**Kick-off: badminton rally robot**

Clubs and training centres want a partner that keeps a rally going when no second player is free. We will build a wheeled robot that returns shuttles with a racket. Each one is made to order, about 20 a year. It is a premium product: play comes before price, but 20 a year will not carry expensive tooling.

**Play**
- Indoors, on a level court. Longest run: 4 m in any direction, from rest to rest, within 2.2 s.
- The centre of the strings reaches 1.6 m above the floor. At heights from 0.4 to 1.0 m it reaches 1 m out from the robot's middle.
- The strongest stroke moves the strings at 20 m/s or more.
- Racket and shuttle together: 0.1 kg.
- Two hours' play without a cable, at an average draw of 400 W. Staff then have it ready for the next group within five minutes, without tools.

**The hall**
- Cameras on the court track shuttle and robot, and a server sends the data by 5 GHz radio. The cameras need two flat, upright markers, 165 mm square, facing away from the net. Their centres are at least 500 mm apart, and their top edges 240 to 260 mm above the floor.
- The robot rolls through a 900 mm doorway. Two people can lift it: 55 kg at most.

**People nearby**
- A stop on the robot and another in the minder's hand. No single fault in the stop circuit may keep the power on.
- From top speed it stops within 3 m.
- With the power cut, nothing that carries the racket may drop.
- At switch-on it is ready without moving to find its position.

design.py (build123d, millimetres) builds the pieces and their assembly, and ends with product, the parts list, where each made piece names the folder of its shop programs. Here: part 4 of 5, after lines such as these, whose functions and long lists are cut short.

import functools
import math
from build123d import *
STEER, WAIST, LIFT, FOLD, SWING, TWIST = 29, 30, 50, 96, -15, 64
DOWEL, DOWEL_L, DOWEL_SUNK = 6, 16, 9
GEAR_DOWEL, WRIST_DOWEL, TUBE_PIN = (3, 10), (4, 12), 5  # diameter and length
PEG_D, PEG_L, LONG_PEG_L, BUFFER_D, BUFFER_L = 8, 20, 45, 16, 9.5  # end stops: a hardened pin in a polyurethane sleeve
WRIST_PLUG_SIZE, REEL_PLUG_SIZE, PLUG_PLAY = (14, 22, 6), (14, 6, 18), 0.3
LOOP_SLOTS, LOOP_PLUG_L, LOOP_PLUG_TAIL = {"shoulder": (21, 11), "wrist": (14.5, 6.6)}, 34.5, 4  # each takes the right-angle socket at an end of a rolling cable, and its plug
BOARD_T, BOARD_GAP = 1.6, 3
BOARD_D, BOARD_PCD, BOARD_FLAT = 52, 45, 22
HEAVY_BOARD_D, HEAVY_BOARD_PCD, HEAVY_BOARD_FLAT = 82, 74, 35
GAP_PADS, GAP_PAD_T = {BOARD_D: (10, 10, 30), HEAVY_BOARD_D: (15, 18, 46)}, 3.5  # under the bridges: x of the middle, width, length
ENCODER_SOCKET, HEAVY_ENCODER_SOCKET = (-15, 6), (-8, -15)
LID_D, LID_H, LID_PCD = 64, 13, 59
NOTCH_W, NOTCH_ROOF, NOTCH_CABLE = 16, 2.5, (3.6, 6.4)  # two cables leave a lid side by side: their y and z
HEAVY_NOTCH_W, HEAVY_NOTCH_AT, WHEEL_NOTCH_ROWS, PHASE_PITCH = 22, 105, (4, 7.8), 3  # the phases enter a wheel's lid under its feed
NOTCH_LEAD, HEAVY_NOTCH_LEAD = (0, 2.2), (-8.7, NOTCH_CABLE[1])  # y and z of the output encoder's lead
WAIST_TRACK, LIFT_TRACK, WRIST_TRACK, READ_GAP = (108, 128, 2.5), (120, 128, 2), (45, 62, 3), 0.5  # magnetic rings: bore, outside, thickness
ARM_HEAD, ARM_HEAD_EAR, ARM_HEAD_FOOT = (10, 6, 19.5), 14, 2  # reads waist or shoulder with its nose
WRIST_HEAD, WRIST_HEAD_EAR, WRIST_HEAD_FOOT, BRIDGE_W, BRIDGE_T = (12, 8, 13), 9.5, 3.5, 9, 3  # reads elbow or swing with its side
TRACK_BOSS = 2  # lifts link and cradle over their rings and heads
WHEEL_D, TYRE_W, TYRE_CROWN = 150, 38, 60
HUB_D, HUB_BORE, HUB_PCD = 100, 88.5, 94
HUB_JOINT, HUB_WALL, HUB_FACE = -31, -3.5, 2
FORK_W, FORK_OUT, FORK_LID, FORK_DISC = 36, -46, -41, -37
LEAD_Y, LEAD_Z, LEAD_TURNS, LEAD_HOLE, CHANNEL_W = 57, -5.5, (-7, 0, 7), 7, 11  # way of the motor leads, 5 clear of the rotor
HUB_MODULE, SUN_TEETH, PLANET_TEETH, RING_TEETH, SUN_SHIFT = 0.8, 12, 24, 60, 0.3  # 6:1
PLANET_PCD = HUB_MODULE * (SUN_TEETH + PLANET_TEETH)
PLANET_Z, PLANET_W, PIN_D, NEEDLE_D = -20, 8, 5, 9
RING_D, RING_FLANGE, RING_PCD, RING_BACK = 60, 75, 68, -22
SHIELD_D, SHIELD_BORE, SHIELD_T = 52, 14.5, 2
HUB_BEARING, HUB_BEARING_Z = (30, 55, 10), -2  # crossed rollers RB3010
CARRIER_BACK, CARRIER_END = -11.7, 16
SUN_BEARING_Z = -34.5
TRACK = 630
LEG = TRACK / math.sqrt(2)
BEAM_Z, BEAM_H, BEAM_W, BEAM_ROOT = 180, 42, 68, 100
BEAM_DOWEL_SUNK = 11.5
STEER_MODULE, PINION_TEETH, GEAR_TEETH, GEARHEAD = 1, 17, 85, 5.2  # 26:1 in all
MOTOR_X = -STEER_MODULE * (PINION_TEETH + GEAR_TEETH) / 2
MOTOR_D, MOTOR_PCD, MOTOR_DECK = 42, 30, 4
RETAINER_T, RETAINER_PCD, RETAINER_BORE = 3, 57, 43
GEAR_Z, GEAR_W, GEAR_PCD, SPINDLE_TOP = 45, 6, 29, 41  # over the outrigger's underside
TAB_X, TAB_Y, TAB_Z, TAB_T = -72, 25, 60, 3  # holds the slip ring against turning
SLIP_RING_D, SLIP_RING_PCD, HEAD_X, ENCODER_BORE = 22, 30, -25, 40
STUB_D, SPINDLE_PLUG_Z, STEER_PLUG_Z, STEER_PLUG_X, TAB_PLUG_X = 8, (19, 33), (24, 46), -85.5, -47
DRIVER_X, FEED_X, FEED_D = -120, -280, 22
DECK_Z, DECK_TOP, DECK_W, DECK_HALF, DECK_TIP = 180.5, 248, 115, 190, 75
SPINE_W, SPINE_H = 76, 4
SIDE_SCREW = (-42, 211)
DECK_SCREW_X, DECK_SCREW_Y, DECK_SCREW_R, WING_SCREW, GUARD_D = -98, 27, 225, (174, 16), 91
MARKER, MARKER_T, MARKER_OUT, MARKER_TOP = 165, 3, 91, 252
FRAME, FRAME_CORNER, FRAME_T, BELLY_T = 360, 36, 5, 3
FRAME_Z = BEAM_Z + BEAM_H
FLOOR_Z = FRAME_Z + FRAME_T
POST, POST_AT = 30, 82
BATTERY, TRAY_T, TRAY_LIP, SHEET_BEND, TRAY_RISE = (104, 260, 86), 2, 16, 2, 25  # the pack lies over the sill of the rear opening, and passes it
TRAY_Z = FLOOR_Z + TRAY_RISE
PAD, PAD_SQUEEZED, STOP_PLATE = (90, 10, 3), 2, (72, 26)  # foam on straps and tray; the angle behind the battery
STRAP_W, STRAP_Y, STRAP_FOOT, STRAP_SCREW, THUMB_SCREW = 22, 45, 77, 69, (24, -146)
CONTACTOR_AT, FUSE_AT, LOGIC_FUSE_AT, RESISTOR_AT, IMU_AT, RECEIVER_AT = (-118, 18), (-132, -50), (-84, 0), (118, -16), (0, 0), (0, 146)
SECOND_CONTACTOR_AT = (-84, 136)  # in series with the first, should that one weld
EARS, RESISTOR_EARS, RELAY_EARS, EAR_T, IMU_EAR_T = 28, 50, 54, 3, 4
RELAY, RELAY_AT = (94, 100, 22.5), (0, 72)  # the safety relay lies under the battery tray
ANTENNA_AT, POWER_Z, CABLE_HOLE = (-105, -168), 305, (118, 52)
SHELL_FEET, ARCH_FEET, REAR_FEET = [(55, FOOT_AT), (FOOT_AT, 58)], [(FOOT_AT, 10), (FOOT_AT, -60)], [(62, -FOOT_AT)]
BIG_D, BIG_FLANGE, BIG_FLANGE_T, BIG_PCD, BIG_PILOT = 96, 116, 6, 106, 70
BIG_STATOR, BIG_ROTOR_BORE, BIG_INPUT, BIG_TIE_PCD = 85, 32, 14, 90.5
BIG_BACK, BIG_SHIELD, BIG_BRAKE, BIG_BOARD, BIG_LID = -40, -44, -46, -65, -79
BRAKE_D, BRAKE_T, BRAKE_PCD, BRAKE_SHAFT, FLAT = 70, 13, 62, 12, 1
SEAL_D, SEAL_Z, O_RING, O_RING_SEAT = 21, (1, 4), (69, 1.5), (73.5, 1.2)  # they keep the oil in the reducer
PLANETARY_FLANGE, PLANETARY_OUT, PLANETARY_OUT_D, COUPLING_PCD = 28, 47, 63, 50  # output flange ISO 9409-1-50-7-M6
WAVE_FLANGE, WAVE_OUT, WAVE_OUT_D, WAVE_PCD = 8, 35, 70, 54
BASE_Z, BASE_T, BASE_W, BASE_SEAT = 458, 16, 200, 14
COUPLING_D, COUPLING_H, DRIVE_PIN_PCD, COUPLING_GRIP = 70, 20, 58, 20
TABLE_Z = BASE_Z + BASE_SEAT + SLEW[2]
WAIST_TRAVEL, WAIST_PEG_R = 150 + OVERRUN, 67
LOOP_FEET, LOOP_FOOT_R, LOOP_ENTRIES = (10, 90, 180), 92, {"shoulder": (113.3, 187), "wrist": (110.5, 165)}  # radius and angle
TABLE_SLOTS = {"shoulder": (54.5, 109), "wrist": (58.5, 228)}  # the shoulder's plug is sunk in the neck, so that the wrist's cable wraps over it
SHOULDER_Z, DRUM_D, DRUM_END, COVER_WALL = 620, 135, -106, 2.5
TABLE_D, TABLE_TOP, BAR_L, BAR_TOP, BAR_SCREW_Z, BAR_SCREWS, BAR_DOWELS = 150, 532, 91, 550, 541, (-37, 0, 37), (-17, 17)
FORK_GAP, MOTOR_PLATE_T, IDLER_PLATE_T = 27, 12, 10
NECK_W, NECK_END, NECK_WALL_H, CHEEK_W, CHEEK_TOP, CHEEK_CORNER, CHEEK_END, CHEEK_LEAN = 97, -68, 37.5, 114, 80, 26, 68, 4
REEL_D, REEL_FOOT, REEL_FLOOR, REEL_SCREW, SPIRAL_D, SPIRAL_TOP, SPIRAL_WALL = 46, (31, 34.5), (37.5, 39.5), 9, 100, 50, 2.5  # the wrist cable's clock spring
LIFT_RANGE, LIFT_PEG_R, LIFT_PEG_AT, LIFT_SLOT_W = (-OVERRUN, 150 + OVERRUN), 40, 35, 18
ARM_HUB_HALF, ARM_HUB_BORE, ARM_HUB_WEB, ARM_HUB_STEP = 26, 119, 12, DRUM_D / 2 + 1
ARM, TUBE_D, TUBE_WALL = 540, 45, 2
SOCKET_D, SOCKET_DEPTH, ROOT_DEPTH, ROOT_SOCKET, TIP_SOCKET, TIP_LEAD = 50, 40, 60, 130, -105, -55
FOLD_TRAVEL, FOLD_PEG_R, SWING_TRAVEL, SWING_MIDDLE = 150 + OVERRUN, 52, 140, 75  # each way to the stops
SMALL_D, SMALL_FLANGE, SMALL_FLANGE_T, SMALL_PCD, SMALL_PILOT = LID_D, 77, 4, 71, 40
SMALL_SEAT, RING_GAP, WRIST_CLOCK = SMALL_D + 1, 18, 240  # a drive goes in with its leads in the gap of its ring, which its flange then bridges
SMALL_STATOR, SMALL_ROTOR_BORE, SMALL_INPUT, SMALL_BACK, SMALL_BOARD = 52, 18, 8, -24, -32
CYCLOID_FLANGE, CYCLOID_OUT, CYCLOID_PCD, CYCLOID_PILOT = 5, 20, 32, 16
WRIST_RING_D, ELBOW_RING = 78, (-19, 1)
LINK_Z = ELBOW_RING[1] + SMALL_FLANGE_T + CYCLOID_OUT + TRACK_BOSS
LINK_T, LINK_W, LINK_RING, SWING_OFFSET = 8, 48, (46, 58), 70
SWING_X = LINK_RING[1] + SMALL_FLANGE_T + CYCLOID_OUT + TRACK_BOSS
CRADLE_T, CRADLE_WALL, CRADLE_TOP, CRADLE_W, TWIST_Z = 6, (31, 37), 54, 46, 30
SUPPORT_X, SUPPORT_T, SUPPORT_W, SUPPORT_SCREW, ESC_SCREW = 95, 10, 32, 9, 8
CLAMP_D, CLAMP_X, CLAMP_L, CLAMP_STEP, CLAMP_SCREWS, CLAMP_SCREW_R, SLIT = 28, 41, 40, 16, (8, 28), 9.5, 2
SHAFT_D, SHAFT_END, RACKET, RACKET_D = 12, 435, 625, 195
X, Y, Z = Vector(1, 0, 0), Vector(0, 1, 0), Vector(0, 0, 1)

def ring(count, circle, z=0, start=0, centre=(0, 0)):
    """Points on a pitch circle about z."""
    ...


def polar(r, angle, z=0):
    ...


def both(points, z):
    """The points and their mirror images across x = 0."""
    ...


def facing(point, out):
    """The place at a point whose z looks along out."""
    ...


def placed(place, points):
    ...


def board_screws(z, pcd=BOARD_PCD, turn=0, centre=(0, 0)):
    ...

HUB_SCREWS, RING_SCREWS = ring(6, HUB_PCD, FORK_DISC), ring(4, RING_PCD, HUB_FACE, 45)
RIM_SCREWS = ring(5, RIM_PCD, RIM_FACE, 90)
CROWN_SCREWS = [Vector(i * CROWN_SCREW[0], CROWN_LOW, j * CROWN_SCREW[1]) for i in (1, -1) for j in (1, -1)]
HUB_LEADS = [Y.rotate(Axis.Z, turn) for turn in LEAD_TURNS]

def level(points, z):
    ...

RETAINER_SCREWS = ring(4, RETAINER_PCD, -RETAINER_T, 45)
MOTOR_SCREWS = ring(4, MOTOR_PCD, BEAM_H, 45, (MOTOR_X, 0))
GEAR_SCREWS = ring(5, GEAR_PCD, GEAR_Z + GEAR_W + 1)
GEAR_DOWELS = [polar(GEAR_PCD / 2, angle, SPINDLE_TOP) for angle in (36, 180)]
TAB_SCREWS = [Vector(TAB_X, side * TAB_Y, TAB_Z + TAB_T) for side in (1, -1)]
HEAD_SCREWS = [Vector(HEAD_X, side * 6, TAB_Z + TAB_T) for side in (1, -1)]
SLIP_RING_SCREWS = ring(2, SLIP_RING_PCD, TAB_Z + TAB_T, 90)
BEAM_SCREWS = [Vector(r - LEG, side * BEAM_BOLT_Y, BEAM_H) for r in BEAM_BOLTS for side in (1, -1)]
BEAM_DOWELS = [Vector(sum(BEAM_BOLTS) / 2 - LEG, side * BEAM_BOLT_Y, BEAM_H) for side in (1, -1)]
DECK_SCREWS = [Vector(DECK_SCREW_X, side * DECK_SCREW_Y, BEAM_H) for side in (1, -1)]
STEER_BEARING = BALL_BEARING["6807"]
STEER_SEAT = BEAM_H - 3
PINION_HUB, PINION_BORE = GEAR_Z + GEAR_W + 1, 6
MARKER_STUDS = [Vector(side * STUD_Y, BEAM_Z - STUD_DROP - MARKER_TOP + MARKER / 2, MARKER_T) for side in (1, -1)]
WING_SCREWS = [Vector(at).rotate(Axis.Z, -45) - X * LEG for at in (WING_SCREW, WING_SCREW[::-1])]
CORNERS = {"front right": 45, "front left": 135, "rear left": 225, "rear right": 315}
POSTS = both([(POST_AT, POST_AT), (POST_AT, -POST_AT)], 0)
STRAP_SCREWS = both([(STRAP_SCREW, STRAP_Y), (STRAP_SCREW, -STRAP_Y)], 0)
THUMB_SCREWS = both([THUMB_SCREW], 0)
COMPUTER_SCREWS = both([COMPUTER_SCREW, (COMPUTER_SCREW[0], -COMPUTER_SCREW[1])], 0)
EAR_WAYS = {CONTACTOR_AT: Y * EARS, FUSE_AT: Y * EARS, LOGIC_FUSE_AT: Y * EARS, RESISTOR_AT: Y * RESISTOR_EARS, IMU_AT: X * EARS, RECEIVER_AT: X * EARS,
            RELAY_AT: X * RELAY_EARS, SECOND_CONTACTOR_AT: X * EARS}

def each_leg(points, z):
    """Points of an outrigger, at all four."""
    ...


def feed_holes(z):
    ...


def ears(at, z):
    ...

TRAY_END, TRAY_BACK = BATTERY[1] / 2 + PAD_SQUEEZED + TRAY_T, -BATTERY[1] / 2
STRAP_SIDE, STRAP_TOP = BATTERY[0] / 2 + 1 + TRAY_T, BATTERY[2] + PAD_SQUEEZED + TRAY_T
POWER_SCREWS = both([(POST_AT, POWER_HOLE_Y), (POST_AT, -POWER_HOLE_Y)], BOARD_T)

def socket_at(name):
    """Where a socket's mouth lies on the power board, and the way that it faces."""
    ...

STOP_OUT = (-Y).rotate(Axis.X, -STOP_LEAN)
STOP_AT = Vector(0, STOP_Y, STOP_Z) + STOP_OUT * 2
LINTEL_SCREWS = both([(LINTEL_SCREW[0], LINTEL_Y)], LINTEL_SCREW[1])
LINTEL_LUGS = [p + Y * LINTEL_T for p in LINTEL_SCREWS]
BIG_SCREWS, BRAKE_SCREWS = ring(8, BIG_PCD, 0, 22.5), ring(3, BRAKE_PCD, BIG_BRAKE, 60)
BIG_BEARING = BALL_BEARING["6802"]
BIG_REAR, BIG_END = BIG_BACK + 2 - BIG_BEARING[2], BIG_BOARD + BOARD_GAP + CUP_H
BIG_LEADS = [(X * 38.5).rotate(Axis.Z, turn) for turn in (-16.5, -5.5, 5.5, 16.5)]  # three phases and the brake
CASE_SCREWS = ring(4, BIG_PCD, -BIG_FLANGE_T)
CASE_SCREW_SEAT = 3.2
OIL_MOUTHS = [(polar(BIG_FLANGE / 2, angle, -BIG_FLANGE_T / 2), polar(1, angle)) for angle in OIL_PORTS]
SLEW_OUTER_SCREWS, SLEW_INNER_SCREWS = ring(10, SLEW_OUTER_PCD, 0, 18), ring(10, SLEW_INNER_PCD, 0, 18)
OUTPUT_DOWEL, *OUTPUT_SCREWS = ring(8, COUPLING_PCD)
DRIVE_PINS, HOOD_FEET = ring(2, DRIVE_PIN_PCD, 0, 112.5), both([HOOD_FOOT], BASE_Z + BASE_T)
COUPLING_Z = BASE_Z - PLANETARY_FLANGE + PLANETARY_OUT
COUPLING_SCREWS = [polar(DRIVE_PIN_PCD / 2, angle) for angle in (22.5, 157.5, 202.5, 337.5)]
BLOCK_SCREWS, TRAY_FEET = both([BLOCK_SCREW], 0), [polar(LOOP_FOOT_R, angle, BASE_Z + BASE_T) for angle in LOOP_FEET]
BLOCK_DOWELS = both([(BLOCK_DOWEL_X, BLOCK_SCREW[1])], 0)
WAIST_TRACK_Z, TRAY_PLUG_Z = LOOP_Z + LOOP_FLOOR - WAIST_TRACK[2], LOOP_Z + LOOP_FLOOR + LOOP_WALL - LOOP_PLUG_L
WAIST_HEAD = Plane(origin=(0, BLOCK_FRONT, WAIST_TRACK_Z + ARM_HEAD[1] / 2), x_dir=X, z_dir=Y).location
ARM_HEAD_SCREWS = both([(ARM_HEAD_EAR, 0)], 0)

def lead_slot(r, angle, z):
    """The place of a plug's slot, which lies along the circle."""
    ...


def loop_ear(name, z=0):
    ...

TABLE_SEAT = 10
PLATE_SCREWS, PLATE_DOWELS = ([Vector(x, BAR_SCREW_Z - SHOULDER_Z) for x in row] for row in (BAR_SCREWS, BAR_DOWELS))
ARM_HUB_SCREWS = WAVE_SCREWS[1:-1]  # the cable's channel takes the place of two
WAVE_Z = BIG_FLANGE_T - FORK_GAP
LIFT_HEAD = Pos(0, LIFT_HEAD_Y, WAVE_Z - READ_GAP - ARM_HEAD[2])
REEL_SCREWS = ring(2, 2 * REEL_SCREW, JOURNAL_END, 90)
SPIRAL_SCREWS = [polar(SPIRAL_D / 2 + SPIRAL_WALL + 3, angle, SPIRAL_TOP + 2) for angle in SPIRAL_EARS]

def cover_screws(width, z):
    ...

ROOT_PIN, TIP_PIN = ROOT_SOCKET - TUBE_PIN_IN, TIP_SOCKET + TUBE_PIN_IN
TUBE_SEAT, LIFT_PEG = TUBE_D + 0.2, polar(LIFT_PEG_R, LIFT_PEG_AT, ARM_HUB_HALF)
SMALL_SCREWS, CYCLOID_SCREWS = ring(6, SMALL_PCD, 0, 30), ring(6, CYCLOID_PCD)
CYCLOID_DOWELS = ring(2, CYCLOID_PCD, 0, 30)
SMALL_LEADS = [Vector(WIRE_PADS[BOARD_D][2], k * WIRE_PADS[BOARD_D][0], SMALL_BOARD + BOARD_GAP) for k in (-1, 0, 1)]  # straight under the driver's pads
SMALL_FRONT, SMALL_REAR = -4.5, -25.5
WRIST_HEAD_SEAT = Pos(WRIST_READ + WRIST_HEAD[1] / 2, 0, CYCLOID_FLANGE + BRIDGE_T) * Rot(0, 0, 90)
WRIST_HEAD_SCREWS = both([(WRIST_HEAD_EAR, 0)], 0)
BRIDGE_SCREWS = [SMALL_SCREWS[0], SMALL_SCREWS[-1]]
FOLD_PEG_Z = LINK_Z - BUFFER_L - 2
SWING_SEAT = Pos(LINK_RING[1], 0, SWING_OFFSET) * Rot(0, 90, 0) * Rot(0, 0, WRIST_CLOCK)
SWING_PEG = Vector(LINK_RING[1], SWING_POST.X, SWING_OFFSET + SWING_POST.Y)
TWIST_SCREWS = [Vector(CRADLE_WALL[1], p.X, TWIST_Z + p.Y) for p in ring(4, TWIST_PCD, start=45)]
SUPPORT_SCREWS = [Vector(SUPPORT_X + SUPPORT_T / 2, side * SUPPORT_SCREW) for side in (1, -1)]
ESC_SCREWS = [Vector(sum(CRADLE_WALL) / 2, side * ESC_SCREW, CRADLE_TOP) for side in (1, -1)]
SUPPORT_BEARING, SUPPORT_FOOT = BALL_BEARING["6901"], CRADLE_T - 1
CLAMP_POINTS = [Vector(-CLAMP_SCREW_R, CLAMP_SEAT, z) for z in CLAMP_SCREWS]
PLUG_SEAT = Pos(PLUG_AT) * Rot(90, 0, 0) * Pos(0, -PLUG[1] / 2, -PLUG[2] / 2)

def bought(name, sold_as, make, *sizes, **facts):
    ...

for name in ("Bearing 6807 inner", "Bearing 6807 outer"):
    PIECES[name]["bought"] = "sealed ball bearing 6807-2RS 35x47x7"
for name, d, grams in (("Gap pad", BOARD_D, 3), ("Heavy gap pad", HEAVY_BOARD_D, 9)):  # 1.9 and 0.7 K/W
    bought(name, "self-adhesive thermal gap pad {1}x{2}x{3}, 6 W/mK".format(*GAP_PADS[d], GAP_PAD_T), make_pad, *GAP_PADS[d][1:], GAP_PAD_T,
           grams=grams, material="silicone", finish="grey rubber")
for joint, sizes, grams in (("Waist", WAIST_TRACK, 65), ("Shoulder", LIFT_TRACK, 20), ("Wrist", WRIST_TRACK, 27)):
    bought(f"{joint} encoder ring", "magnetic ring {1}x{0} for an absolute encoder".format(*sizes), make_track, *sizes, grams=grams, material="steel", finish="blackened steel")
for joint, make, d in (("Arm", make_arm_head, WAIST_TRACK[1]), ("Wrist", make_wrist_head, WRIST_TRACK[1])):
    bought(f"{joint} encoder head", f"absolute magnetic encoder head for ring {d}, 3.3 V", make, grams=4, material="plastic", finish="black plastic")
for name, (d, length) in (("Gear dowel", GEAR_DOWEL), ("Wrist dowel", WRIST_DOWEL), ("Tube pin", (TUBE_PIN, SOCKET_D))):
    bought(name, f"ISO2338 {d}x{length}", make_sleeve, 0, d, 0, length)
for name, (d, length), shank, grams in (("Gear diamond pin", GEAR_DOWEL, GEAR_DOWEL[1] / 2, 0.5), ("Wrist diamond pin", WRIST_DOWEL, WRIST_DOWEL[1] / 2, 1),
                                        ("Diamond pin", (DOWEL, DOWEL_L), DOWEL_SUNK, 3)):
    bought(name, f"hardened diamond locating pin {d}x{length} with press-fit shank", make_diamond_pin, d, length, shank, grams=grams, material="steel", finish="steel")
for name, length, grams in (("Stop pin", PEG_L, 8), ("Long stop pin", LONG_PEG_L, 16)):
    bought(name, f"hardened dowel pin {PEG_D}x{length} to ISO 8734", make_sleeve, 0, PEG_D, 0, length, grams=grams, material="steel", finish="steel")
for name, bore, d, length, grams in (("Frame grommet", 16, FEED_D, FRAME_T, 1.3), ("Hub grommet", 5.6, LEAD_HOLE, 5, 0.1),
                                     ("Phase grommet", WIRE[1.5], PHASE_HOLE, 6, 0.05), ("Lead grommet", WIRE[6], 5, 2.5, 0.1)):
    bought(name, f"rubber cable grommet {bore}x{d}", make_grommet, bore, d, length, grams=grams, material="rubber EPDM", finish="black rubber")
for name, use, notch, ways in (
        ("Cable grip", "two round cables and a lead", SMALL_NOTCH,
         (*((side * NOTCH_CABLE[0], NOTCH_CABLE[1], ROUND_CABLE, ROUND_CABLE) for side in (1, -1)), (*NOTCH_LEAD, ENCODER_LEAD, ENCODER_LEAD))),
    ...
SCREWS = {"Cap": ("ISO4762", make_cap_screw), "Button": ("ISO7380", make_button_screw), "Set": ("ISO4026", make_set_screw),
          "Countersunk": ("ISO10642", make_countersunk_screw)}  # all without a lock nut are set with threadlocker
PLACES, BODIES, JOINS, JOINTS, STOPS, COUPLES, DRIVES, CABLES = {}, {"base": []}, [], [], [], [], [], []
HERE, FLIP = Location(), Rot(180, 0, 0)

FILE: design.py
class Bench:
    """What is built in one frame, step by step."""

    def __init__(self, name, frame, body):
        self.name, self.frame, self.body, self.steps = name, frame, body, []

    def point(self, p):
        return [round(v, 4) for v in (self.frame * Pos(p)).position]

    def way(self, v):
        return [round(c, 6) for c in (self.frame * Pos(v)).position - self.frame.position]

    def copy(self, name, place=HERE, body=None):
        PLACES.setdefault(name, []).append(self.frame * place)
        copy = f"{name}-{len(PLACES[name])}"
        BODIES.setdefault(body or self.body, []).append(copy)
        return copy

    def step(self, copies, way, travel=80):
        self.steps.append({"put": copies, **({"from": self.way(way), "travel": travel} if self.steps else {})})

    def put(self, name, place=HERE, way=Z, travel=80, body=None, **joins):
        """Puts one piece on; joins name what it is pressed, glued or clamped to."""
        copy = self.copy(name, place, body)
        self.step([copy], way, travel)
        JOINS.extend([copy, other, kind] for kind, other in joins.items())
        return copy

    def several(self, name, points, out, travel=40, body=None, press=None):
        copies = [self.copy(name, facing(p, out), body) for p in points]
        self.step(copies, out, travel)
        JOINS.extend([copy, press, "press"] for copy in copies if press)
        return copies

    def diamond(self, name, at, centre, out, holder):
        """A diamond pin, its lands square to the line from the pilot or round pin at centre: it carries torque, and their distance may stray."""
        pin = self.copy(name, Plane(at, at - centre, out).location)
        self.step([pin], out, 40)
        JOINS.append([pin, holder, "press"])

    def dowels(self, dowel, diamond, points, out, holder):
        """A round pin and a diamond pin."""
        self.several(dowel, points[:1], out, press=holder)
        self.diamond(diamond, points[1], points[0], out, holder)

    def screws(self, kind, m, length, points, out, body=None):
        name, (standard, make) = f"{kind} screw M{m}x{length}", SCREWS[kind]
        bought(name, f"{standard} M{m}x{length}", make, m, length, finish="blackened steel")
        return self.several(name, points, out, length + 6, body)

    def unit(self, parts, way, travel=80):
        """The parts of one bought unit, each (name, place, body), go in together."""
        copies = [self.copy(*part) for part in parts]
        self.step(copies, way, travel)
        return copies

    def bearing(self, name, place, way, seat, turning):
        """Presses a bearing into its seat, and gives the inner ring. Shafts are k5, drawn at their nominal size"""
        outer, inner = self.unit([(f"{name} outer", place, None), (f"{name} inner", place, turning)], way)
        JOINS.append([outer, seat, "press"])
        return inner

    def take(self, group, way, travel=120):
        """Fits what was built aside."""
        self.steps.append({"group": group.name, "steps": group.steps})
        self.step([f"@{group.name}"], way, travel)

    def hinge(self, name, on, moves, at=Vector(), axis=Z, **more):
        JOINTS.append({"name": name, "type": "hinge", "on": on, "moves": moves, "at": self.point(at), "axis": self.way(axis), **more})

    def via(self, *points, body=None):
        """Corners of a cable's way."""
        return [(body or self.body, (self.frame * Pos(p)).position) for p in points]

    def on_board(self, height, *points):
        """Corners of a cable's way over the driver board."""
        return self.via(*((self.seat * Pos(*p, BOARD_T + height)).position for p in points))

    def magnet(self, shaft, z):
        """The angle sensor's magnet in its holder, on the end of a rotor shaft."""
        self.put("Sensor magnet", Pos(0, 0, z), -Z, glue=self.put("Magnet holder", Pos(0, 0, z), -Z, glue=shaft))

    def buffer(self, pin, end, out, holder, inset=0):
        """A stop pin that stands out of its holder as far as end, and the sleeve on it."""
        pin = self.put(pin, facing(end, -out), out, 30, press=holder)
        return self.put("Stop buffer", facing(end - out * inset, -out), out, 20, glue=pin)

    def loop_socket(self, name, seat, holder):
        """One end of a rolling cable, bonded into its slot from the side of the loop."""
        self.put(f"{name.title()} loop socket", seat, -Plane(seat).z_dir, 40, glue=holder)

    def loop_plug(self, name, seat, screw):
        """Pushed onto its socket, and screwed down by its ear."""
        self.put(f"{name.title()} loop plug", seat, Plane(seat).z_dir, 20)
        self.screws("Button", 4, screw, placed(seat, [loop_ear(name, EAR_T)]), Plane(seat).z_dir)

    def stops(self, joint, buffer, other):
        ends = next(j["range"] for j in JOINTS if j["name"] == joint)
        STOPS.extend({"joint": joint, "at": end, "between": [buffer, other]} for end in ends)

    def lid(self, name, grip, turn=0):
        """The lid over the driver, with the grip for its cables."""
        lid = Bench(f"{self.name} lid", self.frame * self.seat, self.body)
        lid.put(grip, Rot(0, 0, turn), -Z, travel=20, glue=lid.put(name))
        self.take(lid, Plane(self.seat).z_dir)

    def driver(self, seat, housing, heavy=False):
        """A driver board on its seat, with the pad that takes its heat into the housing."""
        self.seat = seat
        board, pad, d, pcd = ("Heavy driver board", "Heavy gap pad", HEAVY_BOARD_D, HEAVY_BOARD_PCD) if heavy else ("Driver board", "Gap pad", BOARD_D, BOARD_PCD)
        self.put(pad, seat * Pos(GAP_PADS[d][0], 0, -BOARD_GAP), Plane(seat).z_dir, 30, glue=housing)
        copy = self.put(board, seat, Plane(seat).z_dir, 30)
        self.screws("Button", 2.5, 6, [(seat * Pos(p)).position for p in board_screws(BOARD_T, pcd)], Plane(seat).z_dir)
        return copy


def wheel_fork(corner, frame):
    """Bracket, in-wheel drive and wheel."""
    fixed, turning, fast = f"fork {corner}", f"wheel {corner}", f"sun {corner}"
    fork = Bench(fixed, frame, fixed)
    bracket = fork.put("Wheel bracket")
    upright = Pos(0, BEAM_Z - WHEEL_D / 2, 0) * Plane.YZ.location.inverse()
    spindle = fork.put("Steering spindle", upright, Y)
    fork.screws("Button", 5, 20, CROWN_SCREWS, -Y)
    socket = fork.put("Spindle socket", upright, Y, glue=spindle)
    fork.dowels("Gear dowel", "Gear diamond pin", [(upright * Pos(p - Z * GEAR_DOWEL[1] / 2)).position for p in GEAR_DOWELS], Y, spindle)
    fork.several("Hub grommet", [Vector(0, LEAD_Y, HUB_JOINT)], Z, 20, press=bracket)
    rear = fork.bearing("Bearing 688", Pos(0, 0, SUN_BEARING_Z), Z, bracket, fast)

    rotor = Bench(f"rotor {corner}", frame, fast)
    sun = rotor.put("Sun shaft")
    disc = rotor.put("Rotor hub", way=-Z, press=sun)
    magnets = rotor.put("Hub rotor", glue=disc)
    rotor.magnet(sun, FORK_LID + BOARD_GAP)
    fork.take(rotor, Z)

    cage = Bench(f"carrier {corner}", frame, turning)
    carrier = cage.put("Carrier")
    front = cage.bearing("Bearing 685", Pos(0, 0, CARRIER_BACK), -Z, carrier, fast)
    planets = []
    for k, p in enumerate(ring(3, PLANET_PCD, PLANET_Z), 1):
        name = f"planet {corner} {k}"
        wheel = Bench(name, frame * Pos(p) * Rot(0, 0, 180 / PLANET_TEETH), name)
        planets.append(wheel.put("Planet"))
        wheel.put("Needle bearing", press=planets[-1])
        cage.take(wheel, -Z)
        cage.put("Planet pin", Pos(p), -Z, press=carrier)

    hub = Bench(f"hub {corner}", frame, fixed)
    housing = hub.put("Hub housing")
    for out in HUB_LEADS:
        hub.several("Phase grommet", [out * HUB_D / 2 + Z * LEAD_Z], out, 10, press=housing)
    inner = hub.bearing("Hub bearing", Pos(0, 0, HUB_BEARING_Z), -Z, housing, turning)
    hub.take(cage, -Z)
    annulus = hub.put("Ring gear", way=-Z)
    hub.screws("Cap", 3, 8, RING_SCREWS, Z)
    hub.put("Gear shield", Pos(0, 0, RING_BACK - SHIELD_T), -Z, glue=annulus)
    stator = hub.put("Hub stator", way=-Z, glue=annulus)
    fork.take(hub, Z)
    fork.screws("Button", 3, 12, HUB_SCREWS, -Z)
    JOINS.extend([[rear, sun, "press"], [front, sun, "glue"], [inner, carrier, "press"]])

    fork.driver(Pos(0, 0, FORK_LID) * Rot(0, 0, 90) * FLIP, bracket)
    fork.lid("Driver lid", "Wheel grip")
    fork.screws("Button", 2.5, 20, board_screws(FORK_LID - LID_H, LID_PCD, 90), -Z)

    shod = Bench(turning, frame, turning)
    tyre = shod.put("Tyre", glue=shod.put("Rim"))
    fork.put("Hub spacer", body=turning)
    fork.take(shod, Z)
    fork.screws("Button", 4, 14, RIM_SCREWS, Z, turning)

    fork.hinge(turning, fixed, turning)
    fork.hinge(fast, fixed, fast)
    ratio, spin = 1 + RING_TEETH / SUN_TEETH, -RING_TEETH / PLANET_TEETH
    for k, (p, planet) in enumerate(zip(ring(3, PLANET_PCD, PLANET_Z), planets), 1):
        fork.hinge(f"planet {corner} {k}", turning, f"planet {corner} {k}", p)
        COUPLES.append({"follows": f"planet {corner} {k}", "drive": turning, "ratio": spin, "between": [planet, annulus]})
    COUPLES.append({"follows": fast, "drive": f"planet {corner} 1", "ratio": ratio / spin, "between": [sun, planets[0]]})
    DRIVES.append({"joint": turning, "by": [stator, magnets], "rated": 7.5, "peak": 18, "speed": 3437, "brake": False})  # capped by the driver at 4.5 m/s
    return fork, spindle, socket, tyre


def leg(corner, turn):
    """Outrigger with its steering head and wheel."""
    beam = Bench(f"leg {corner}", Rot(0, 0, turn) * Pos(LEG, 0, BEAM_Z), "base")
    steered, fast = f"fork {corner}", f"pinion {corner}"
    heading = STEER + (180 if "left" in corner else 0) - turn
    outrigger = beam.put("Outrigger")
    upper = beam.bearing("Bearing 6807", Pos(0, 0, STEER_SEAT - STEER_BEARING[2]), -Z, outrigger, steered)
    beam.put("Bearing spacer", way=-Z)
    lower = beam.bearing("Bearing 6807", HERE, -Z, outrigger, steered)

    ratio = -GEAR_TEETH / PINION_TEETH
    shaft_place = Pos(MOTOR_X, 0, 0) * Rot(0, 0, ratio * heading)
    deck = Pos(0, 0, BEAM_H - MOTOR_DECK)
    motor, shaft = beam.unit([("Steering motor", Pos(MOTOR_X, 0, 0) * deck, None), ("Steering motor shaft", shaft_place * deck, fast)], -Z)
    beam.screws("Button", 3, 10, MOTOR_SCREWS, Z)
    pinion = beam.put("Steering pinion", shaft_place, body=fast)
    beam.screws("Set", 3, 5, [(shaft_place * Pos(7, 0, PINION_HUB + 3.2)).position], Plane(shaft_place).x_dir, fast)
    beam.put(*(("Marker holder", Rot(0, 0, 270 - turn)) if "rear" in corner else ("Bearing retainer", HERE)), -Z)
    beam.screws("Button", 4, 10, RETAINER_SCREWS, -Z)

    fork, spindle, socket, tyre = wheel_fork(corner, beam.frame * Pos(0, 0, WHEEL_D / 2 - BEAM_Z) * Rot(0, 0, heading) * Plane.YZ.location)
    beam.take(fork, -Z)
    wheel = beam.put("Steering gear", Rot(0, 0, heading), body=steered)
    beam.screws("Button", 3, 16, [p.rotate(Axis.Z, heading) for p in GEAR_SCREWS], Z, steered)
    beam.put("Encoder ring", Pos(0, 0, GEAR_Z + GEAR_W), body=steered, glue=wheel)

    holder = Bench(f"slip ring {corner}", beam.frame, "base")
    holder.put("Wrist plug", Pos(TAB_PLUG_X, 0, TAB_Z + TAB_T) * Rot(0, 0, 90), glue=holder.put("Slip ring tab"))
    holder.put("Encoder head", Pos(HEAD_X, 0, TAB_Z), -Z)
    holder.screws("Button", 2.5, 6, HEAD_SCREWS, Z)
    top = Pos(0, 0, TAB_Z + TAB_T)
    _, stub = holder.unit([("Slip ring", top, None), ("Slip ring rotor", top * Rot(0, 0, heading), steered)], Z)
    holder.screws("Button", 2.5, 6, level(SLIP_RING_SCREWS, TAB_Z + TAB_T + 2.5), Z)
    beam.several("Tab spacer", level(TAB_SCREWS, BEAM_H), Z)
    beam.take(holder, Z)
    beam.screws("Button", 4, 30, TAB_SCREWS, Z)
    beam.put("Steering plug", Pos(STEER_PLUG_X, 0, 0), glue=outrigger)
    beam.driver(Pos(DRIVER_X, 0, BEAM_H), outrigger)
    beam.dowels("Dowel", "Diamond pin", level(BEAM_DOWELS, BEAM_H - BEAM_DOWEL_SUNK), Z, outrigger)
    JOINS.extend([[upper, spindle, "press"], [lower, spindle, "press"], [stub, socket, "press"]])

    beam.hinge(f"steer {corner}", "base", steered)
    JOINTS.insert(len(JOINTS) - 6, JOINTS.pop())
    beam.hinge(fast, "base", fast, X * MOTOR_X)
    COUPLES.append({"follows": fast, "drive": f"steer {corner}", "ratio": ratio, "between": [pinion, wheel]})
    DRIVES.append({"joint": f"steer {corner}", "by": [motor, shaft], "rated": 6, "peak": 16, "speed": 900, "brake": False})
    return beam, fork, tyre


def big_drive(joint, frame, fixed, turning, angle, reducer, ratio):
    """Motor, brake, driver and reducer of waist or shoulder; the output stands at angle."""
    fast = f"{joint} rotor"
    drive, rotor = Bench(f"{joint} drive", frame, fixed), Bench(fast, frame, fast)
    housing = drive.put("Motor housing")
    front = drive.bearing("Bearing 6802", Pos(0, 0, -BIG_BEARING[2]), -Z, housing, fast)
    stator = drive.put("Motor stator", way=-Z, glue=housing)
    shaft = rotor.put("Motor shaft")
    magnets = rotor.put("Motor rotor", way=-Z, glue=shaft)
    rotor.magnet(shaft, BIG_BOARD + BOARD_GAP)
    drive.take(rotor, -Z)
    back = Bench(f"{joint} shield", frame, fixed)
    shield = back.put("End shield")
    rear = back.bearing("Bearing 6802", Pos(0, 0, BIG_REAR), Z, shield, fast)
    back.several("Lead grommet", level(BIG_LEADS, BIG_BRAKE), -Z, press=shield)
    drive.take(back, -Z)
    _, disc = drive.unit([("Brake", HERE, None), ("Brake disc", HERE, fast)], -Z)
    drive.screws("Cap", 3, 16, level(BRAKE_SCREWS, BIG_BRAKE - BRAKE_T + 3), -Z)
    cup = Bench(f"{joint} cup", frame, fixed)
    cover = cup.put("Brake housing")
    cup.several("Lead grommet", level(BIG_LEADS, BIG_BOARD + 5.5), Z, press=cover)
    drive.take(cup, -Z)
    drive.driver(Pos(0, 0, BIG_BOARD) * FLIP, cover, heavy=True)
    drive.lid("Heavy driver lid", "Heavy grip", HEAVY_NOTCH_AT)
    drive.screws("Cap", 3, 45, board_screws(BIG_LID, BIG_TIE_PCD), -Z)
    drive.put("Shaft seal", press=housing)
    drive.put("O-ring", Pos(0, 0, O_RING_SEAT[1] / 2))
    _, driven, output = drive.unit(zip(reducer, (HERE, HERE, Rot(0, 0, angle)), (None, fast, turning)), Z)
    drive.screws("Cap", 3, 10, level(CASE_SCREWS, CASE_SCREW_SEAT - BIG_FLANGE_T), -Z)
    for mouth, out in OIL_MOUTHS:
        drive.several("Oil plug", [mouth - out * 0.2], out, 10)
    JOINS.extend([[front, shaft, "press"], [rear, shaft, "press"], [driven, shaft, "glue"], [disc, shaft, "glue"]])  # flats drive both; retaining compound takes up their play
    drive.hinge(fast, fixed, fast)
    COUPLES.append({"follows": fast, "drive": joint, "ratio": ratio, "between": [driven, output], "unit": True})
    return drive, [stator, magnets]


def wrist_drive(joint, frame, fixed, turning, angle):
    """Motor, driver and reducer of elbow or swing; the output stands at angle."""
    fast = f"{joint} rotor"
    drive, rotor = Bench(f"{joint} drive", frame, fixed), Bench(fast, frame, fast)
    housing = drive.put("Wrist housing")
    front = drive.bearing("Bearing 6800", Pos(0, 0, SMALL_FRONT), -Z, housing, fast)
    stator = drive.put("Wrist stator", way=-Z, glue=housing)
    shaft = rotor.put("Wrist shaft")
    magnets = rotor.put("Wrist rotor", way=-Z, glue=shaft)
    rotor.magnet(shaft, SMALL_BOARD + BOARD_GAP)
    drive.take(rotor, -Z)
    back = Bench(f"{joint} shield", frame, fixed)
    shield = back.put("Wrist shield")
    rear = back.bearing("Bearing 6800", Pos(0, 0, SMALL_REAR), Z, shield, fast)
    back.several("Phase grommet", SMALL_LEADS, -Z, press=shield)
    drive.take(back, -Z)
    drive.driver(Pos(0, 0, SMALL_BOARD) * FLIP, shield)
    drive.lid("Wrist lid", "Cable grip")
    drive.screws("Button", 2.5, 25, board_screws(SMALL_BOARD - LID_H, LID_PCD), -Z)
    _, driven, output = drive.unit([("Wrist reducer case", HERE, None), ("Wrist reducer input", HERE, fast), ("Wrist reducer output", Rot(0, 0, angle), turning)], Z)
    JOINS.extend([[front, shaft, "press"], [rear, shaft, "press"], [driven, shaft, "glue"]])
    drive.hinge(fast, fixed, fast)
    COUPLES.append({"follows": fast, "drive": joint, "ratio": -33, "between": [driven, output], "unit": True})
    DRIVES.append({"joint": joint, "by": [stator, magnets], "rated": 14, "peak": 40, "speed": 720, "brake": False})
    return drive


def mount_wrist_drive(robot, drive):
    """Into its ring, lid first; two of its six screws also hold the bridge with the encoder's head."""
    seat = Bench(drive.name, drive.frame, drive.body)
    seat.steps = robot.steps
    seat.take(drive, Z)
    seat.screws("Cap", 3, 16, level(SMALL_SCREWS[1:-1], CYCLOID_FLANGE), Z)
    seat.put("Encoder bridge", Pos(0, 0, CYCLOID_FLANGE))
    seat.screws("Cap", 3, 20, level(BRIDGE_SCREWS, CYCLOID_FLANGE + BRIDGE_T), Z)
    seat.put("Wrist encoder head", WRIST_HEAD_SEAT)
    seat.screws("Button", 2.5, 6, placed(WRIST_HEAD_SEAT, level(WRIST_HEAD_SCREWS, WRIST_HEAD_FOOT)), Z)


def chassis(robot):
    """Legs between the two plates, and the supply on them."""
    robot.put("Belly plate", Pos(0, 0, BEAM_Z - BELLY_T))
    robot.put("Antenna", Pos(*ANTENNA_AT, BEAM_Z - BELLY_T), -Z)
    robot.put("Antenna nut", Pos(*ANTENNA_AT, BEAM_Z))
    legs = {corner: leg(corner, turn) for corner, turn in CORNERS.items()}
    for beam, _, _ in legs.values():
        robot.take(beam, Z, 260)
    frame = Bench("frame", HERE, "base")
    frame.several("Frame grommet", feed_holes(FLOOR_Z), Z, press=frame.put("Frame plate", Pos(0, 0, FRAME_Z)))
    frame.several("Post", level(POSTS, FLOOR_Z), Z)
    frame.screws("Cap", 8, 25, level(POSTS, FRAME_Z), -Z)
    frame.put("Computer", Pos(0, 0, FRAME_Z), -Z)
    frame.screws("Button", 4, 8, level(COMPUTER_SCREWS, FRAME_Z - 4), -Z)
    robot.take(frame, Z)
    robot.screws("Countersunk", 6, 60, each_leg(BEAM_SCREWS, FLOOR_Z), Z)
    robot.several("Lock nut M6", each_leg(BEAM_SCREWS, BEAM_Z - BELLY_T), -Z)

    for name, at in (("Contactor", CONTACTOR_AT), ("Contactor", SECOND_CONTACTOR_AT), ("Main fuse", FUSE_AT), ("Logic fuse", LOGIC_FUSE_AT), ("Braking resistor", RESISTOR_AT),
                     ("Inertial sensor", IMU_AT), ("Stop receiver", RECEIVER_AT), ("Safety relay", RELAY_AT)):
        robot.put(name, Pos(*at, FLOOR_Z) * Rot(0, 0, 90 * bool(EAR_WAYS[at].Y)), travel=260)
        robot.screws("Button", 4, 8, ears(at, FLOOR_Z + (IMU_EAR_T if at == IMU_AT else EAR_T)), Z)
    robot.several("Standoff", level(STRAP_SCREWS + THUMB_SCREWS, FLOOR_Z), Z)
    padded = [("Battery tray", Z * TRAY_Z, Vector(0, TRAY_END - TRAY_T, TRAY_LIP - PAD[1] / 2), -Y)]
    padded += [("Battery strap", Vector(0, y, TRAY_Z + TRAY_T), Z * (STRAP_TOP - TRAY_T), -Z) for y in (STRAP_Y, -STRAP_Y)]
    for k, (name, at, pad_at, out) in enumerate(padded, 1):
        holder = Bench(f"battery holder {k}", Pos(at), "base")
        holder.put("Battery pad", facing(pad_at, out), out, 20, glue=holder.put(name))
        robot.take(holder, Z, 260)
    robot.screws("Button", 5, 10, level(STRAP_SCREWS, TRAY_Z + 2 * TRAY_T), Z)
    on_posts = lambda x: [Vector(POST_AT + x, p.X, POWER_Z + p.Y) for p in POWER_SCREWS]
    for p in on_posts(12.8)[::-1]:
        robot.put("Slot nut", facing(p, X), travel=240)
    robot.several("Board spacer", on_posts(POST / 2), X)
    robot.put("Power board", facing(Vector(POST_AT + POST / 2 + 6, 0, POWER_Z), X), X)
    robot.screws("Button", 4, 14, on_posts(POST / 2 + 6 + BOARD_T), X)
    return legs


def battery(robot):
    """It slides in through the rear opening of the finished robot, and is charged outside."""
    seat = Pos(0, 0, TRAY_Z + TRAY_T)
    pack = robot.put("Battery", seat, -Y, 340)
    robot.put("Battery stop", seat, -Y)
    robot.several("Thumb screw", level(THUMB_SCREWS, TRAY_Z + 2 * TRAY_T), Z, 14)
    robot.put("Battery plug", seat * PLUG_SEAT, -Z, 20, press=pack)  # plugged in by hand, and the robot's main switch


def waist(robot):
    """Arm base with bearing, cable tray and turntable; the drive comes from below, and finds its place by the coupling."""
    base = Bench("waist", HERE, "base")
    heading = WAIST + 90
    plate = base.put("Arm base", Pos(0, 0, BASE_Z))
    base.hinge("waist", "base", "turret", Z * TABLE_Z, range=[-WAIST_TRAVEL - WAIST, WAIST_TRAVEL - WAIST])
    seat = Pos(0, 0, BASE_Z + BASE_SEAT)
    base.unit([("Waist bearing outer", seat, None), ("Waist bearing inner", seat * Rot(0, 0, heading), "turret")], Z)
    base.screws("Cap", 5, 30, level(SLEW_OUTER_SCREWS, TABLE_Z - 5.5), Z)

    loops = Bench("cable tray", HERE, "base")
    tray = loops.put("Cable tray")
    loops.several("Insert M4", TRAY_FEET, -Z, press=tray)
    table = Bench("turntable", Pos(0, 0, TABLE_Z) * TURRET, "turret")
    turntable, top = table.put("Turntable"), TABLE_TOP - TABLE_Z
    for name in LOOP_SLOTS:
        entry = lead_slot(*LOOP_ENTRIES[name], TRAY_PLUG_Z) * FLIP
        loops.several("Insert M4", placed(entry, [loop_ear(name)]), -Z, press=tray)
        loops.loop_socket(name, entry, tray)
        loops.loop_plug(name, entry, 10)
        table.loop_socket(name, lead_slot(*TABLE_SLOTS[name], top), turntable)
    buffer = table.buffer("Stop pin", Vector(WAIST_PEG_R, 0, top - PEG_L), -Z, turntable)
    table.put("Waist encoder ring", Pos(0, 0, WAIST_TRACK_Z - TABLE_Z), -Z, glue=turntable)
    base.take(loops, Z)
    base.screws("Cap", 4, 22, level(TRAY_FEET, BASE_Z), -Z)
    block = Bench("waist stop", HERE, "base")
    base.stops("waist", buffer, block.put("Waist stop", Pos(0, 0, BASE_Z + BASE_T)))
    block.put("Arm encoder head", WAIST_HEAD, Y)
    block.screws("Button", 2.5, 8, placed(WAIST_HEAD, level(ARM_HEAD_SCREWS, ARM_HEAD_FOOT)), Y)
    base.take(block, -Y)
    base.several("Dowel", level(BLOCK_DOWELS, BASE_Z + BASE_T + DOWEL_L - DOWEL_SUNK), -Z, press=plate)
    base.screws("Cap", 8, 30, level(BLOCK_SCREWS, BASE_Z), -Z)
    base.take(table, Z)
    base.screws("Cap", 5, 25, [p.rotate(Axis.Z, heading) for p in level(SLEW_INNER_SCREWS, TABLE_Z + TABLE_SEAT)], Z, "turret")

    front = BASE_Z - PLANETARY_FLANGE
    drive, motor = big_drive("waist", Pos(0, 0, front) * Rot(0, 0, 90), "base", "turret", heading - 90, ("Waist reducer case", "Waist reducer input", "Waist reducer output"), 25)
    coupling = Bench("coupling", Pos(0, 0, COUPLING_Z) * TURRET, "turret")
    disc = coupling.put("Waist coupling")
    coupling.several("Dowel", level(DRIVE_PINS, COUPLING_H - DOWEL_SUNK), Z, press=disc)
    coupling.diamond("Diamond pin", *level([OUTPUT_DOWEL, Vector()], DOWEL_SUNK), -Z, disc)
    drive.take(coupling, Z)
    coupling.steps = drive.steps
    coupling.screws("Cap", 6, 25, level(OUTPUT_SCREWS, COUPLING_H - 6.5), Z)
    base.take(drive, -Z)
    coupling.steps = base.steps
    coupling.screws("Cap", 6, 30, level(COUPLING_SCREWS, COUPLING_H + COUPLING_GRIP), Z)  # grade 12.9
    base.screws("Cap", 5, 45, level(BIG_SCREWS, front - BIG_FLANGE_T), -Z)
    robot.take(base, Z, 140)
    robot.screws("Cap", 8, 35, level(POSTS, BASE_Z + BASE_T), Z)
    DRIVES.append({"joint": "waist", "by": motor, "rated": 52, "peak": 150, "speed": 1500, "brake": True})
    return drive, turntable


def covers(robot):
    """Pedestal, deck and markers: all go on and come off with the arm in place."""
    for name, places, way in (("Pedestal shell", both(SHELL_FEET, FLOOR_Z), Y), ("Pedestal hood", HOOD_FEET, -Y),
                              ("Pedestal arch", both(ARCH_FEET, FLOOR_Z), -Y), ("Pedestal back", both(REAR_FEET, FLOOR_Z), -Y)):
        cover = Bench(name.lower(), HERE, "base")
        panel = cover.put(name)
        cover.several("Insert M4", places, -Z, press=panel)  # melted in
        if name == "Pedestal arch":
            cover.several("Insert M4", LINTEL_LUGS, -Y, press=panel)
        if places is HOOD_FEET:
            cover.put("Stop button", facing(STOP_AT, STOP_OUT), STOP_OUT)
            cover.put("Stop button nut", facing(STOP_AT - STOP_OUT * 6, -STOP_OUT), -STOP_OUT, 30)
        robot.take(cover, way, 260)
        robot.screws(*(("Cap", 4, 22, level(places, BASE_Z)) if places is HOOD_FEET else ("Button", 4, 12, level(places, FRAME_Z))), -Z)
    robot.screws("Button", 4, 10, LINTEL_SCREWS, -Y)
    for corner, turn in CORNERS.items():
        deck = Bench(corner, Rot(0, 0, turn) * Pos(LEG, 0, 0), "base")
        deck.steps = robot.steps
        deck.put("Deck cover", travel=320)
        deck.screws("Button", 4, 10, level(DECK_SCREWS, FRAME_Z + 3), Z)
        deck.screws("Button", 4, 8, [Vector(DECK_SCREW_R - LEG, 0, FLOOR_Z + 3)], Z)
        deck.screws("Button", 3, 8, level(WING_SCREWS, FLOOR_Z + 3), Z)
        tip = deck.put("Corner cover")
        for side in (Y, -Y):
            deck.screws("Button", 4, 10, [Vector(SIDE_SCREW[0], 0, SIDE_SCREW[1]) + side * (BEAM_W / 2 + 3)], side)
        deck.put("Steering cap", Pos(0, 0, DECK_TOP + SPINE_H), glue=tip)
        if "rear" in corner:
            face = Vector(math.copysign(TRACK / 2, turn - 270), -TRACK / 2 - MARKER_OUT, MARKER_TOP - MARKER / 2)
            marker = Bench(f"marker {corner}", facing(face, -Y), "base")
            plate = marker.put("Marker")
            studs = [marker.copy("Marker stud", facing(p, -Z)) for p in MARKER_STUDS]
            marker.step(studs, Z)
            JOINS.extend([stud, plate, "press"] for stud in studs)  # clinched
            robot.take(marker, -Y)
            robot.several("Lock nut M4", [Vector(marker.point(p)) + Y * (MARKER_T + RETAINER_T) for p in MARKER_STUDS], Y, 8)


TURRET = Rot(0, 0, WAIST + 90)
SHOULDER = Pos(0, 0, SHOULDER_Z) * TURRET * Rot(90, 0, 0)
UPPER_ARM = SHOULDER * Rot(0, 0, LIFT)
ELBOW = UPPER_ARM * Pos(ARM, 0, 0)
LINK = ELBOW * Rot(0, 0, FOLD)
CRADLE = LINK * Pos(SWING_X, 0, SWING_OFFSET) * Rot(0, 90, 0) * Rot(0, 0, SWING - 90)
RACKET_AXIS = CRADLE * Pos(0, 0, TWIST_Z) * Rot(TWIST, 0, 0)
WRIST_PLUG = Vector(16, -LINK_W / 2 - 3, LINK_Z + WRIST_PLUG_SIZE[0] / 2 + 0.5)

def shoulder(robot, turntable):
    """Fork, drive and upper arm."""
    fork, table = Bench("shoulder", SHOULDER, "turret"), Bench("turntable", TURRET, "turret")
    fork.steps = table.steps = robot.steps
    for out in (Z, -Z):
        fork.several("Dowel", [p + out * (FORK_GAP - DOWEL_SUNK) for p in PLATE_DOWELS], out, press=turntable)
    plate = fork.put("Shoulder plate", way=-Z)
    fork.screws("Cap", 6, 16, level(PLATE_SCREWS, 6.5 - FORK_GAP - MOTOR_PLATE_T), -Z)
    table.loop_plug("shoulder", lead_slot(*TABLE_SLOTS["shoulder"], TABLE_TOP), 8)
    fork.hinge("shoulder", "turret", "upper arm", range=[end - LIFT for end in LIFT_RANGE])
    drive, motor = big_drive("shoulder", SHOULDER * Pos(0, 0, WAVE_Z), "turret", "upper arm", LIFT, ("Shoulder reducer case", "Wave generator", "Shoulder reducer output"), -50)
    fork.take(drive, Z, 140)
    fork.screws("Cap", 5, 25, level(BIG_SCREWS, WAVE_Z + WAVE_FLANGE), Z)
    fork.put("Arm encoder head", LIFT_HEAD, -Z)
    fork.screws("Button", 2.5, 8, placed(LIFT_HEAD, ARM_HEAD_SCREWS), -Z)
    DRIVES.append({"joint": "shoulder", "by": motor, "rated": 51, "peak": 150, "speed": 840, "brake": True})

    arm = Bench("upper arm", UPPER_ARM, "upper arm")
    hub = arm.put("Arm hub")
    outer, inner = arm.unit([("Bearing 6805 outer", Pos(0, 0, FORK_GAP), "turret"), ("Bearing 6805 inner", Pos(0, 0, FORK_GAP), None)], Z)
    JOINS.append([inner, hub, "press"])  # on the bench, with the anvil in the hub's open cup
    arm.put("Shoulder encoder ring", Pos(0, 0, WAVE_Z), -Z, glue=hub)
    tube = arm.put("Upper arm", Rot(0, 90, 0), X, glue=hub)
    fitting = arm.put("Elbow fitting", Pos(ARM, 0, 0), X, glue=tube)
    for x, socket in ((ROOT_PIN, hub), (ARM + TIP_PIN, fitting)):
        arm.several("Tube pin", [Vector(x, 0, -SOCKET_D / 2)], Z, 60, press=socket)
    arm.put("Elbow plug", facing(Vector(ARM + TIP_LEAD, -SOCKET_D / 2), -Y), -Y, glue=fitting)
    buffer = arm.buffer("Stop pin", LIFT_PEG + Z * (BUFFER_L + 0.5), Z, hub)
    fork.take(arm, Z)
    fork.screws("Cap", 6, 14, [p.rotate(Axis.Z, LIFT) for p in level(ARM_HUB_SCREWS, ARM_HUB_HALF - 6.5)], Z, "upper arm")

    fork.stops("shoulder", buffer, fork.put("Idler plate", travel=120, glue=outer))
    fork.screws("Cap", 6, 16, level(PLATE_SCREWS, FORK_GAP + IDLER_PLATE_T - 6), Z)
    table.loop_plug("wrist", lead_slot(*TABLE_SLOTS["wrist"], TABLE_TOP), 8)
    reel = Bench("reel", UPPER_ARM, "upper arm")
    reel.put("Reel plug", Pos(-REEL_PLUG_SIZE[0] / 2, 0, REEL_FLOOR[0]), glue=reel.put("Cable reel"))
    fork.take(reel, Z)
    fork.screws("Button", 3, 10, [p.rotate(Axis.Z, LIFT) for p in level(REEL_SCREWS, REEL_FLOOR[1])], Z, "upper arm")
    fork.put("Reel cover")
    fork.screws("Button", 3, 20, SPIRAL_SCREWS, Z)
    for name, way, width, z in (("Motor cover", -Z, NECK_W, -FORK_GAP - MOTOR_PLATE_T / 2), ("Cheek cover", Z, CHEEK_W, FORK_GAP + IDLER_PLATE_T / 2)):
        fork.put(name, way=way, travel=100)
        for point, out in cover_screws(width, z):
            fork.screws("Button", 3, 8, [point], out)
    return drive, fitting


def wrist(robot, fitting):
    """Elbow, swing and twist, and the racket."""
    elbow, link, cradle = Bench("elbow", ELBOW, "upper arm"), Bench("link", LINK, "link"), Bench("cradle", CRADLE, "cradle")
    elbow.steps = link.steps = cradle.steps = robot.steps
    elbow.hinge("elbow", "upper arm", "link", range=[-FOLD_TRAVEL - FOLD, FOLD_TRAVEL - FOLD])
    first = wrist_drive("elbow", ELBOW * Pos(0, 0, ELBOW_RING[1] + SMALL_FLANGE_T) * Rot(0, 0, WRIST_CLOCK), "upper arm", "link", FOLD - WRIST_CLOCK)
    mount_wrist_drive(robot, first)  # its leads go in through the gap at the fitting's tip, and it is then turned in its seat
    bracket = Bench("elbow link", LINK, "link")
    angle = bracket.put("Elbow link")
    bracket.put("Wrist encoder ring", Pos(0, 0, LINK_Z - WRIST_TRACK[2]), -Z, glue=angle)
    bracket.dowels("Wrist dowel", "Wrist diamond pin", level(CYCLOID_DOWELS, LINK_Z - TRACK_BOSS + WRIST_DOWEL[1] / 2), -Z, angle)
    bracket.stops("elbow", bracket.buffer("Stop pin", Vector(FOLD_PEG_R, 0, FOLD_PEG_Z), -Z, angle, 1.5), fitting)
    post = bracket.buffer("Long stop pin", Vector(LINK_RING[0] + LONG_PEG_L, SWING_PEG.Y, SWING_PEG.Z), X, angle)
    link.take(bracket, Z)
    link.screws("Button", 4, 16, level(CYCLOID_SCREWS, LINK_Z + LINK_T), Z)

    cradle.hinge("swing", "link", "cradle", range=[SWING_MIDDLE + side * SWING_TRAVEL - SWING for side in (-1, 1)])
    second = wrist_drive("swing", LINK * SWING_SEAT * Pos(0, 0, SMALL_FLANGE_T), "link", "cradle", SWING - 90 - WRIST_CLOCK)
    mount_wrist_drive(robot, second)
    link.put("Wrist plug", facing(WRIST_PLUG + Y * 3, -Y) * Rot(0, 0, 90), -Y, glue=angle)

    carrier = Bench("racket cradle", CRADLE, "cradle")
    plate = carrier.put("Racket cradle")
    carrier.put("Wrist encoder ring", Pos(0, 0, -WRIST_TRACK[2]), -Z, glue=plate)
    carrier.dowels("Wrist dowel", "Wrist diamond pin", level(CYCLOID_DOWELS, WRIST_DOWEL[1] / 2 - TRACK_BOSS), -Z, plate)
    cradle.take(carrier, Z)
    cradle.stops("swing", post, plate)
    cradle.screws("Button", 4, 14, level(CYCLOID_SCREWS, CRADLE_T), Z)
    face = facing(Vector(CRADLE_WALL[0], 0, TWIST_Z), X)
    motor = cradle.unit([("Twist motor", face, None), ("Twist motor shaft", face * Rot(0, 0, TWIST), "racket")], -X, 100)
    cradle.screws("Button", 4, 12, TWIST_SCREWS, X)
    cradle.put("Twist driver", Pos(sum(CRADLE_WALL) / 2, 0, CRADLE_TOP))
    cradle.screws("Button", 3, 8, [p + Z * 2.5 for p in ESC_SCREWS], Z)

    racket = Bench("racket", RACKET_AXIS * facing(Vector(), X), "racket")
    racket.steps = robot.steps
    clamp = racket.put("Racket clamp", Pos(0, 0, CLAMP_X))
    block = Bench("support", CRADLE * facing(Vector(SUPPORT_X, 0, TWIST_Z), X), "cradle")
    guide = block.bearing("Bearing 6901", Pos(0, 0, SUPPORT_T - SUPPORT_BEARING[2]), Z, block.put("Racket support"), "racket")
    cradle.take(block, Z)
    cradle.screws("Button", 4, 12, SUPPORT_SCREWS, -Z)
    shaft = racket.put("Extension", travel=80, clamp=clamp, press=guide)  # a push fit in the bearing, which lets the racket be changed
    racket.screws("Set", 4, 10, [Vector(CLAMP_D / 2, 0, CLAMP_X + CLAMP_SCREWS[0])], X)
    racket.screws("Cap", 3, 12, [p + Z * CLAMP_X for p in CLAMP_POINTS], Y)
    racket.put("Racket", Pos(0, 0, RACKET) * facing(Vector(), X).inverse(), glue=shaft)
    racket.hinge("twist", "cradle", "racket", range=[-180, 180])
    DRIVES.append({"joint": "twist", "by": motor, "rated": 2, "peak": 4, "speed": 3300, "brake": False})
    return first, second



POWER_FACE = POST_AT + POST / 2 + 6 + BOARD_T
OVER_BATTERY = TRAY_Z + STRAP_TOP + 18
SUPPLY_PADS = (-6, 16)  # on a driver, between its supply pads and its signal plug
RED, SHEATH = "red rubber", "black rubber"


def cable(d, way, finish=SHEATH, sweep=5):
    """Lays a cable along its corners, each rounded to sweep diameters, or as far as there is room."""
    points = [p for _, p in way]
    runs = [b - a for a, b in zip(points, points[1:])]
    need = [0, *(math.tan(math.radians(a.get_angle(b)) / 2) for a, b in zip(runs, runs[1:])), 0]
    room = [run.length / max(a + b, 1e-9) for run, a, b in zip(runs, need, need[1:])]
    cuts = [0, *(n * min(sweep * d, a, b) for n, a, b in zip(need[1:], room, room[1:])), 0]
    through = []
    for k, run in enumerate(runs):
        along = run.normalized()
        ends = [(way[k][0], points[k] + along * cuts[k]), (way[k + 1][0], points[k + 1] - along * cuts[k + 1])]
        for body, p in ends[:1 + (run.length - cuts[k] - cuts[k + 1] > 1)]:
            if not through or (p - Vector(through[-1][1])).length > 0.1:
                through.append([body, [round(v, 2) for v in p], [round(v, 4) for v in along]])
    if Vector(through[-1][1]).sub(points[-1]).length > 0.1:
        through.append([way[-1][0], [round(v, 2) for v in points[-1]], through[-1][2]])
    CABLES.append({"d": d, "finish": finish, "through": through})


def socket(name, *reach, aside=0):
    """The way out of a socket of the power board: its mouth, and a corner at each reach before it."""
    at, out = socket_at(name)
    return [Vector(POWER_FACE + 4, p.X, POWER_Z + p.Y) for p in (at + out * r + out.cross(Z) * aside for r in (-2, *reach))]


def into_lid(drive, side, *reach):
    """From each reach before the notch of a wrist's lid to the driver: side 1 to its supply, -1 to the pads for the next driver."""
    y, z = NOTCH_CABLE
    return drive.on_board(z - BOARD_T, *[(x, side * y) for x in (*reach, 14)]) + drive.on_board(6.3, (SUPPLY_PADS[0], side * SUPPLY_PADS[1]))


def into_heavy_lid(drive, reach):
    return drive.on_board(NOTCH_CABLE[1] - BOARD_T, *[tuple(polar(r, HEAVY_NOTCH_AT))[:2] for r in (reach, 37)], (-12, 29))


def lead_into_heavy_lid(drive, reach):
    y, z = HEAVY_NOTCH_LEAD
    return drive.on_board(z - BOARD_T, *[tuple(Vector(r, y).rotate(Axis.Z, HEAVY_NOTCH_AT))[:2] for r in (reach, 38)], (-2.5, -8), HEAVY_ENCODER_SOCKET)


def round_about(r, start, end, z, last=None):
    """The corners of a way that hugs a circle, or a spiral that ends at the radius last."""
    count = math.ceil(abs(end - start) / 30)
    step, growth = (end - start) / count, ((last or r) - r) / count
    return [polar((r + growth * (k + 0.5)) / math.cos(math.radians(step / 2)), start + step * (k + 0.5), z) for k in range(count)] + [polar(last or r, end, z)]
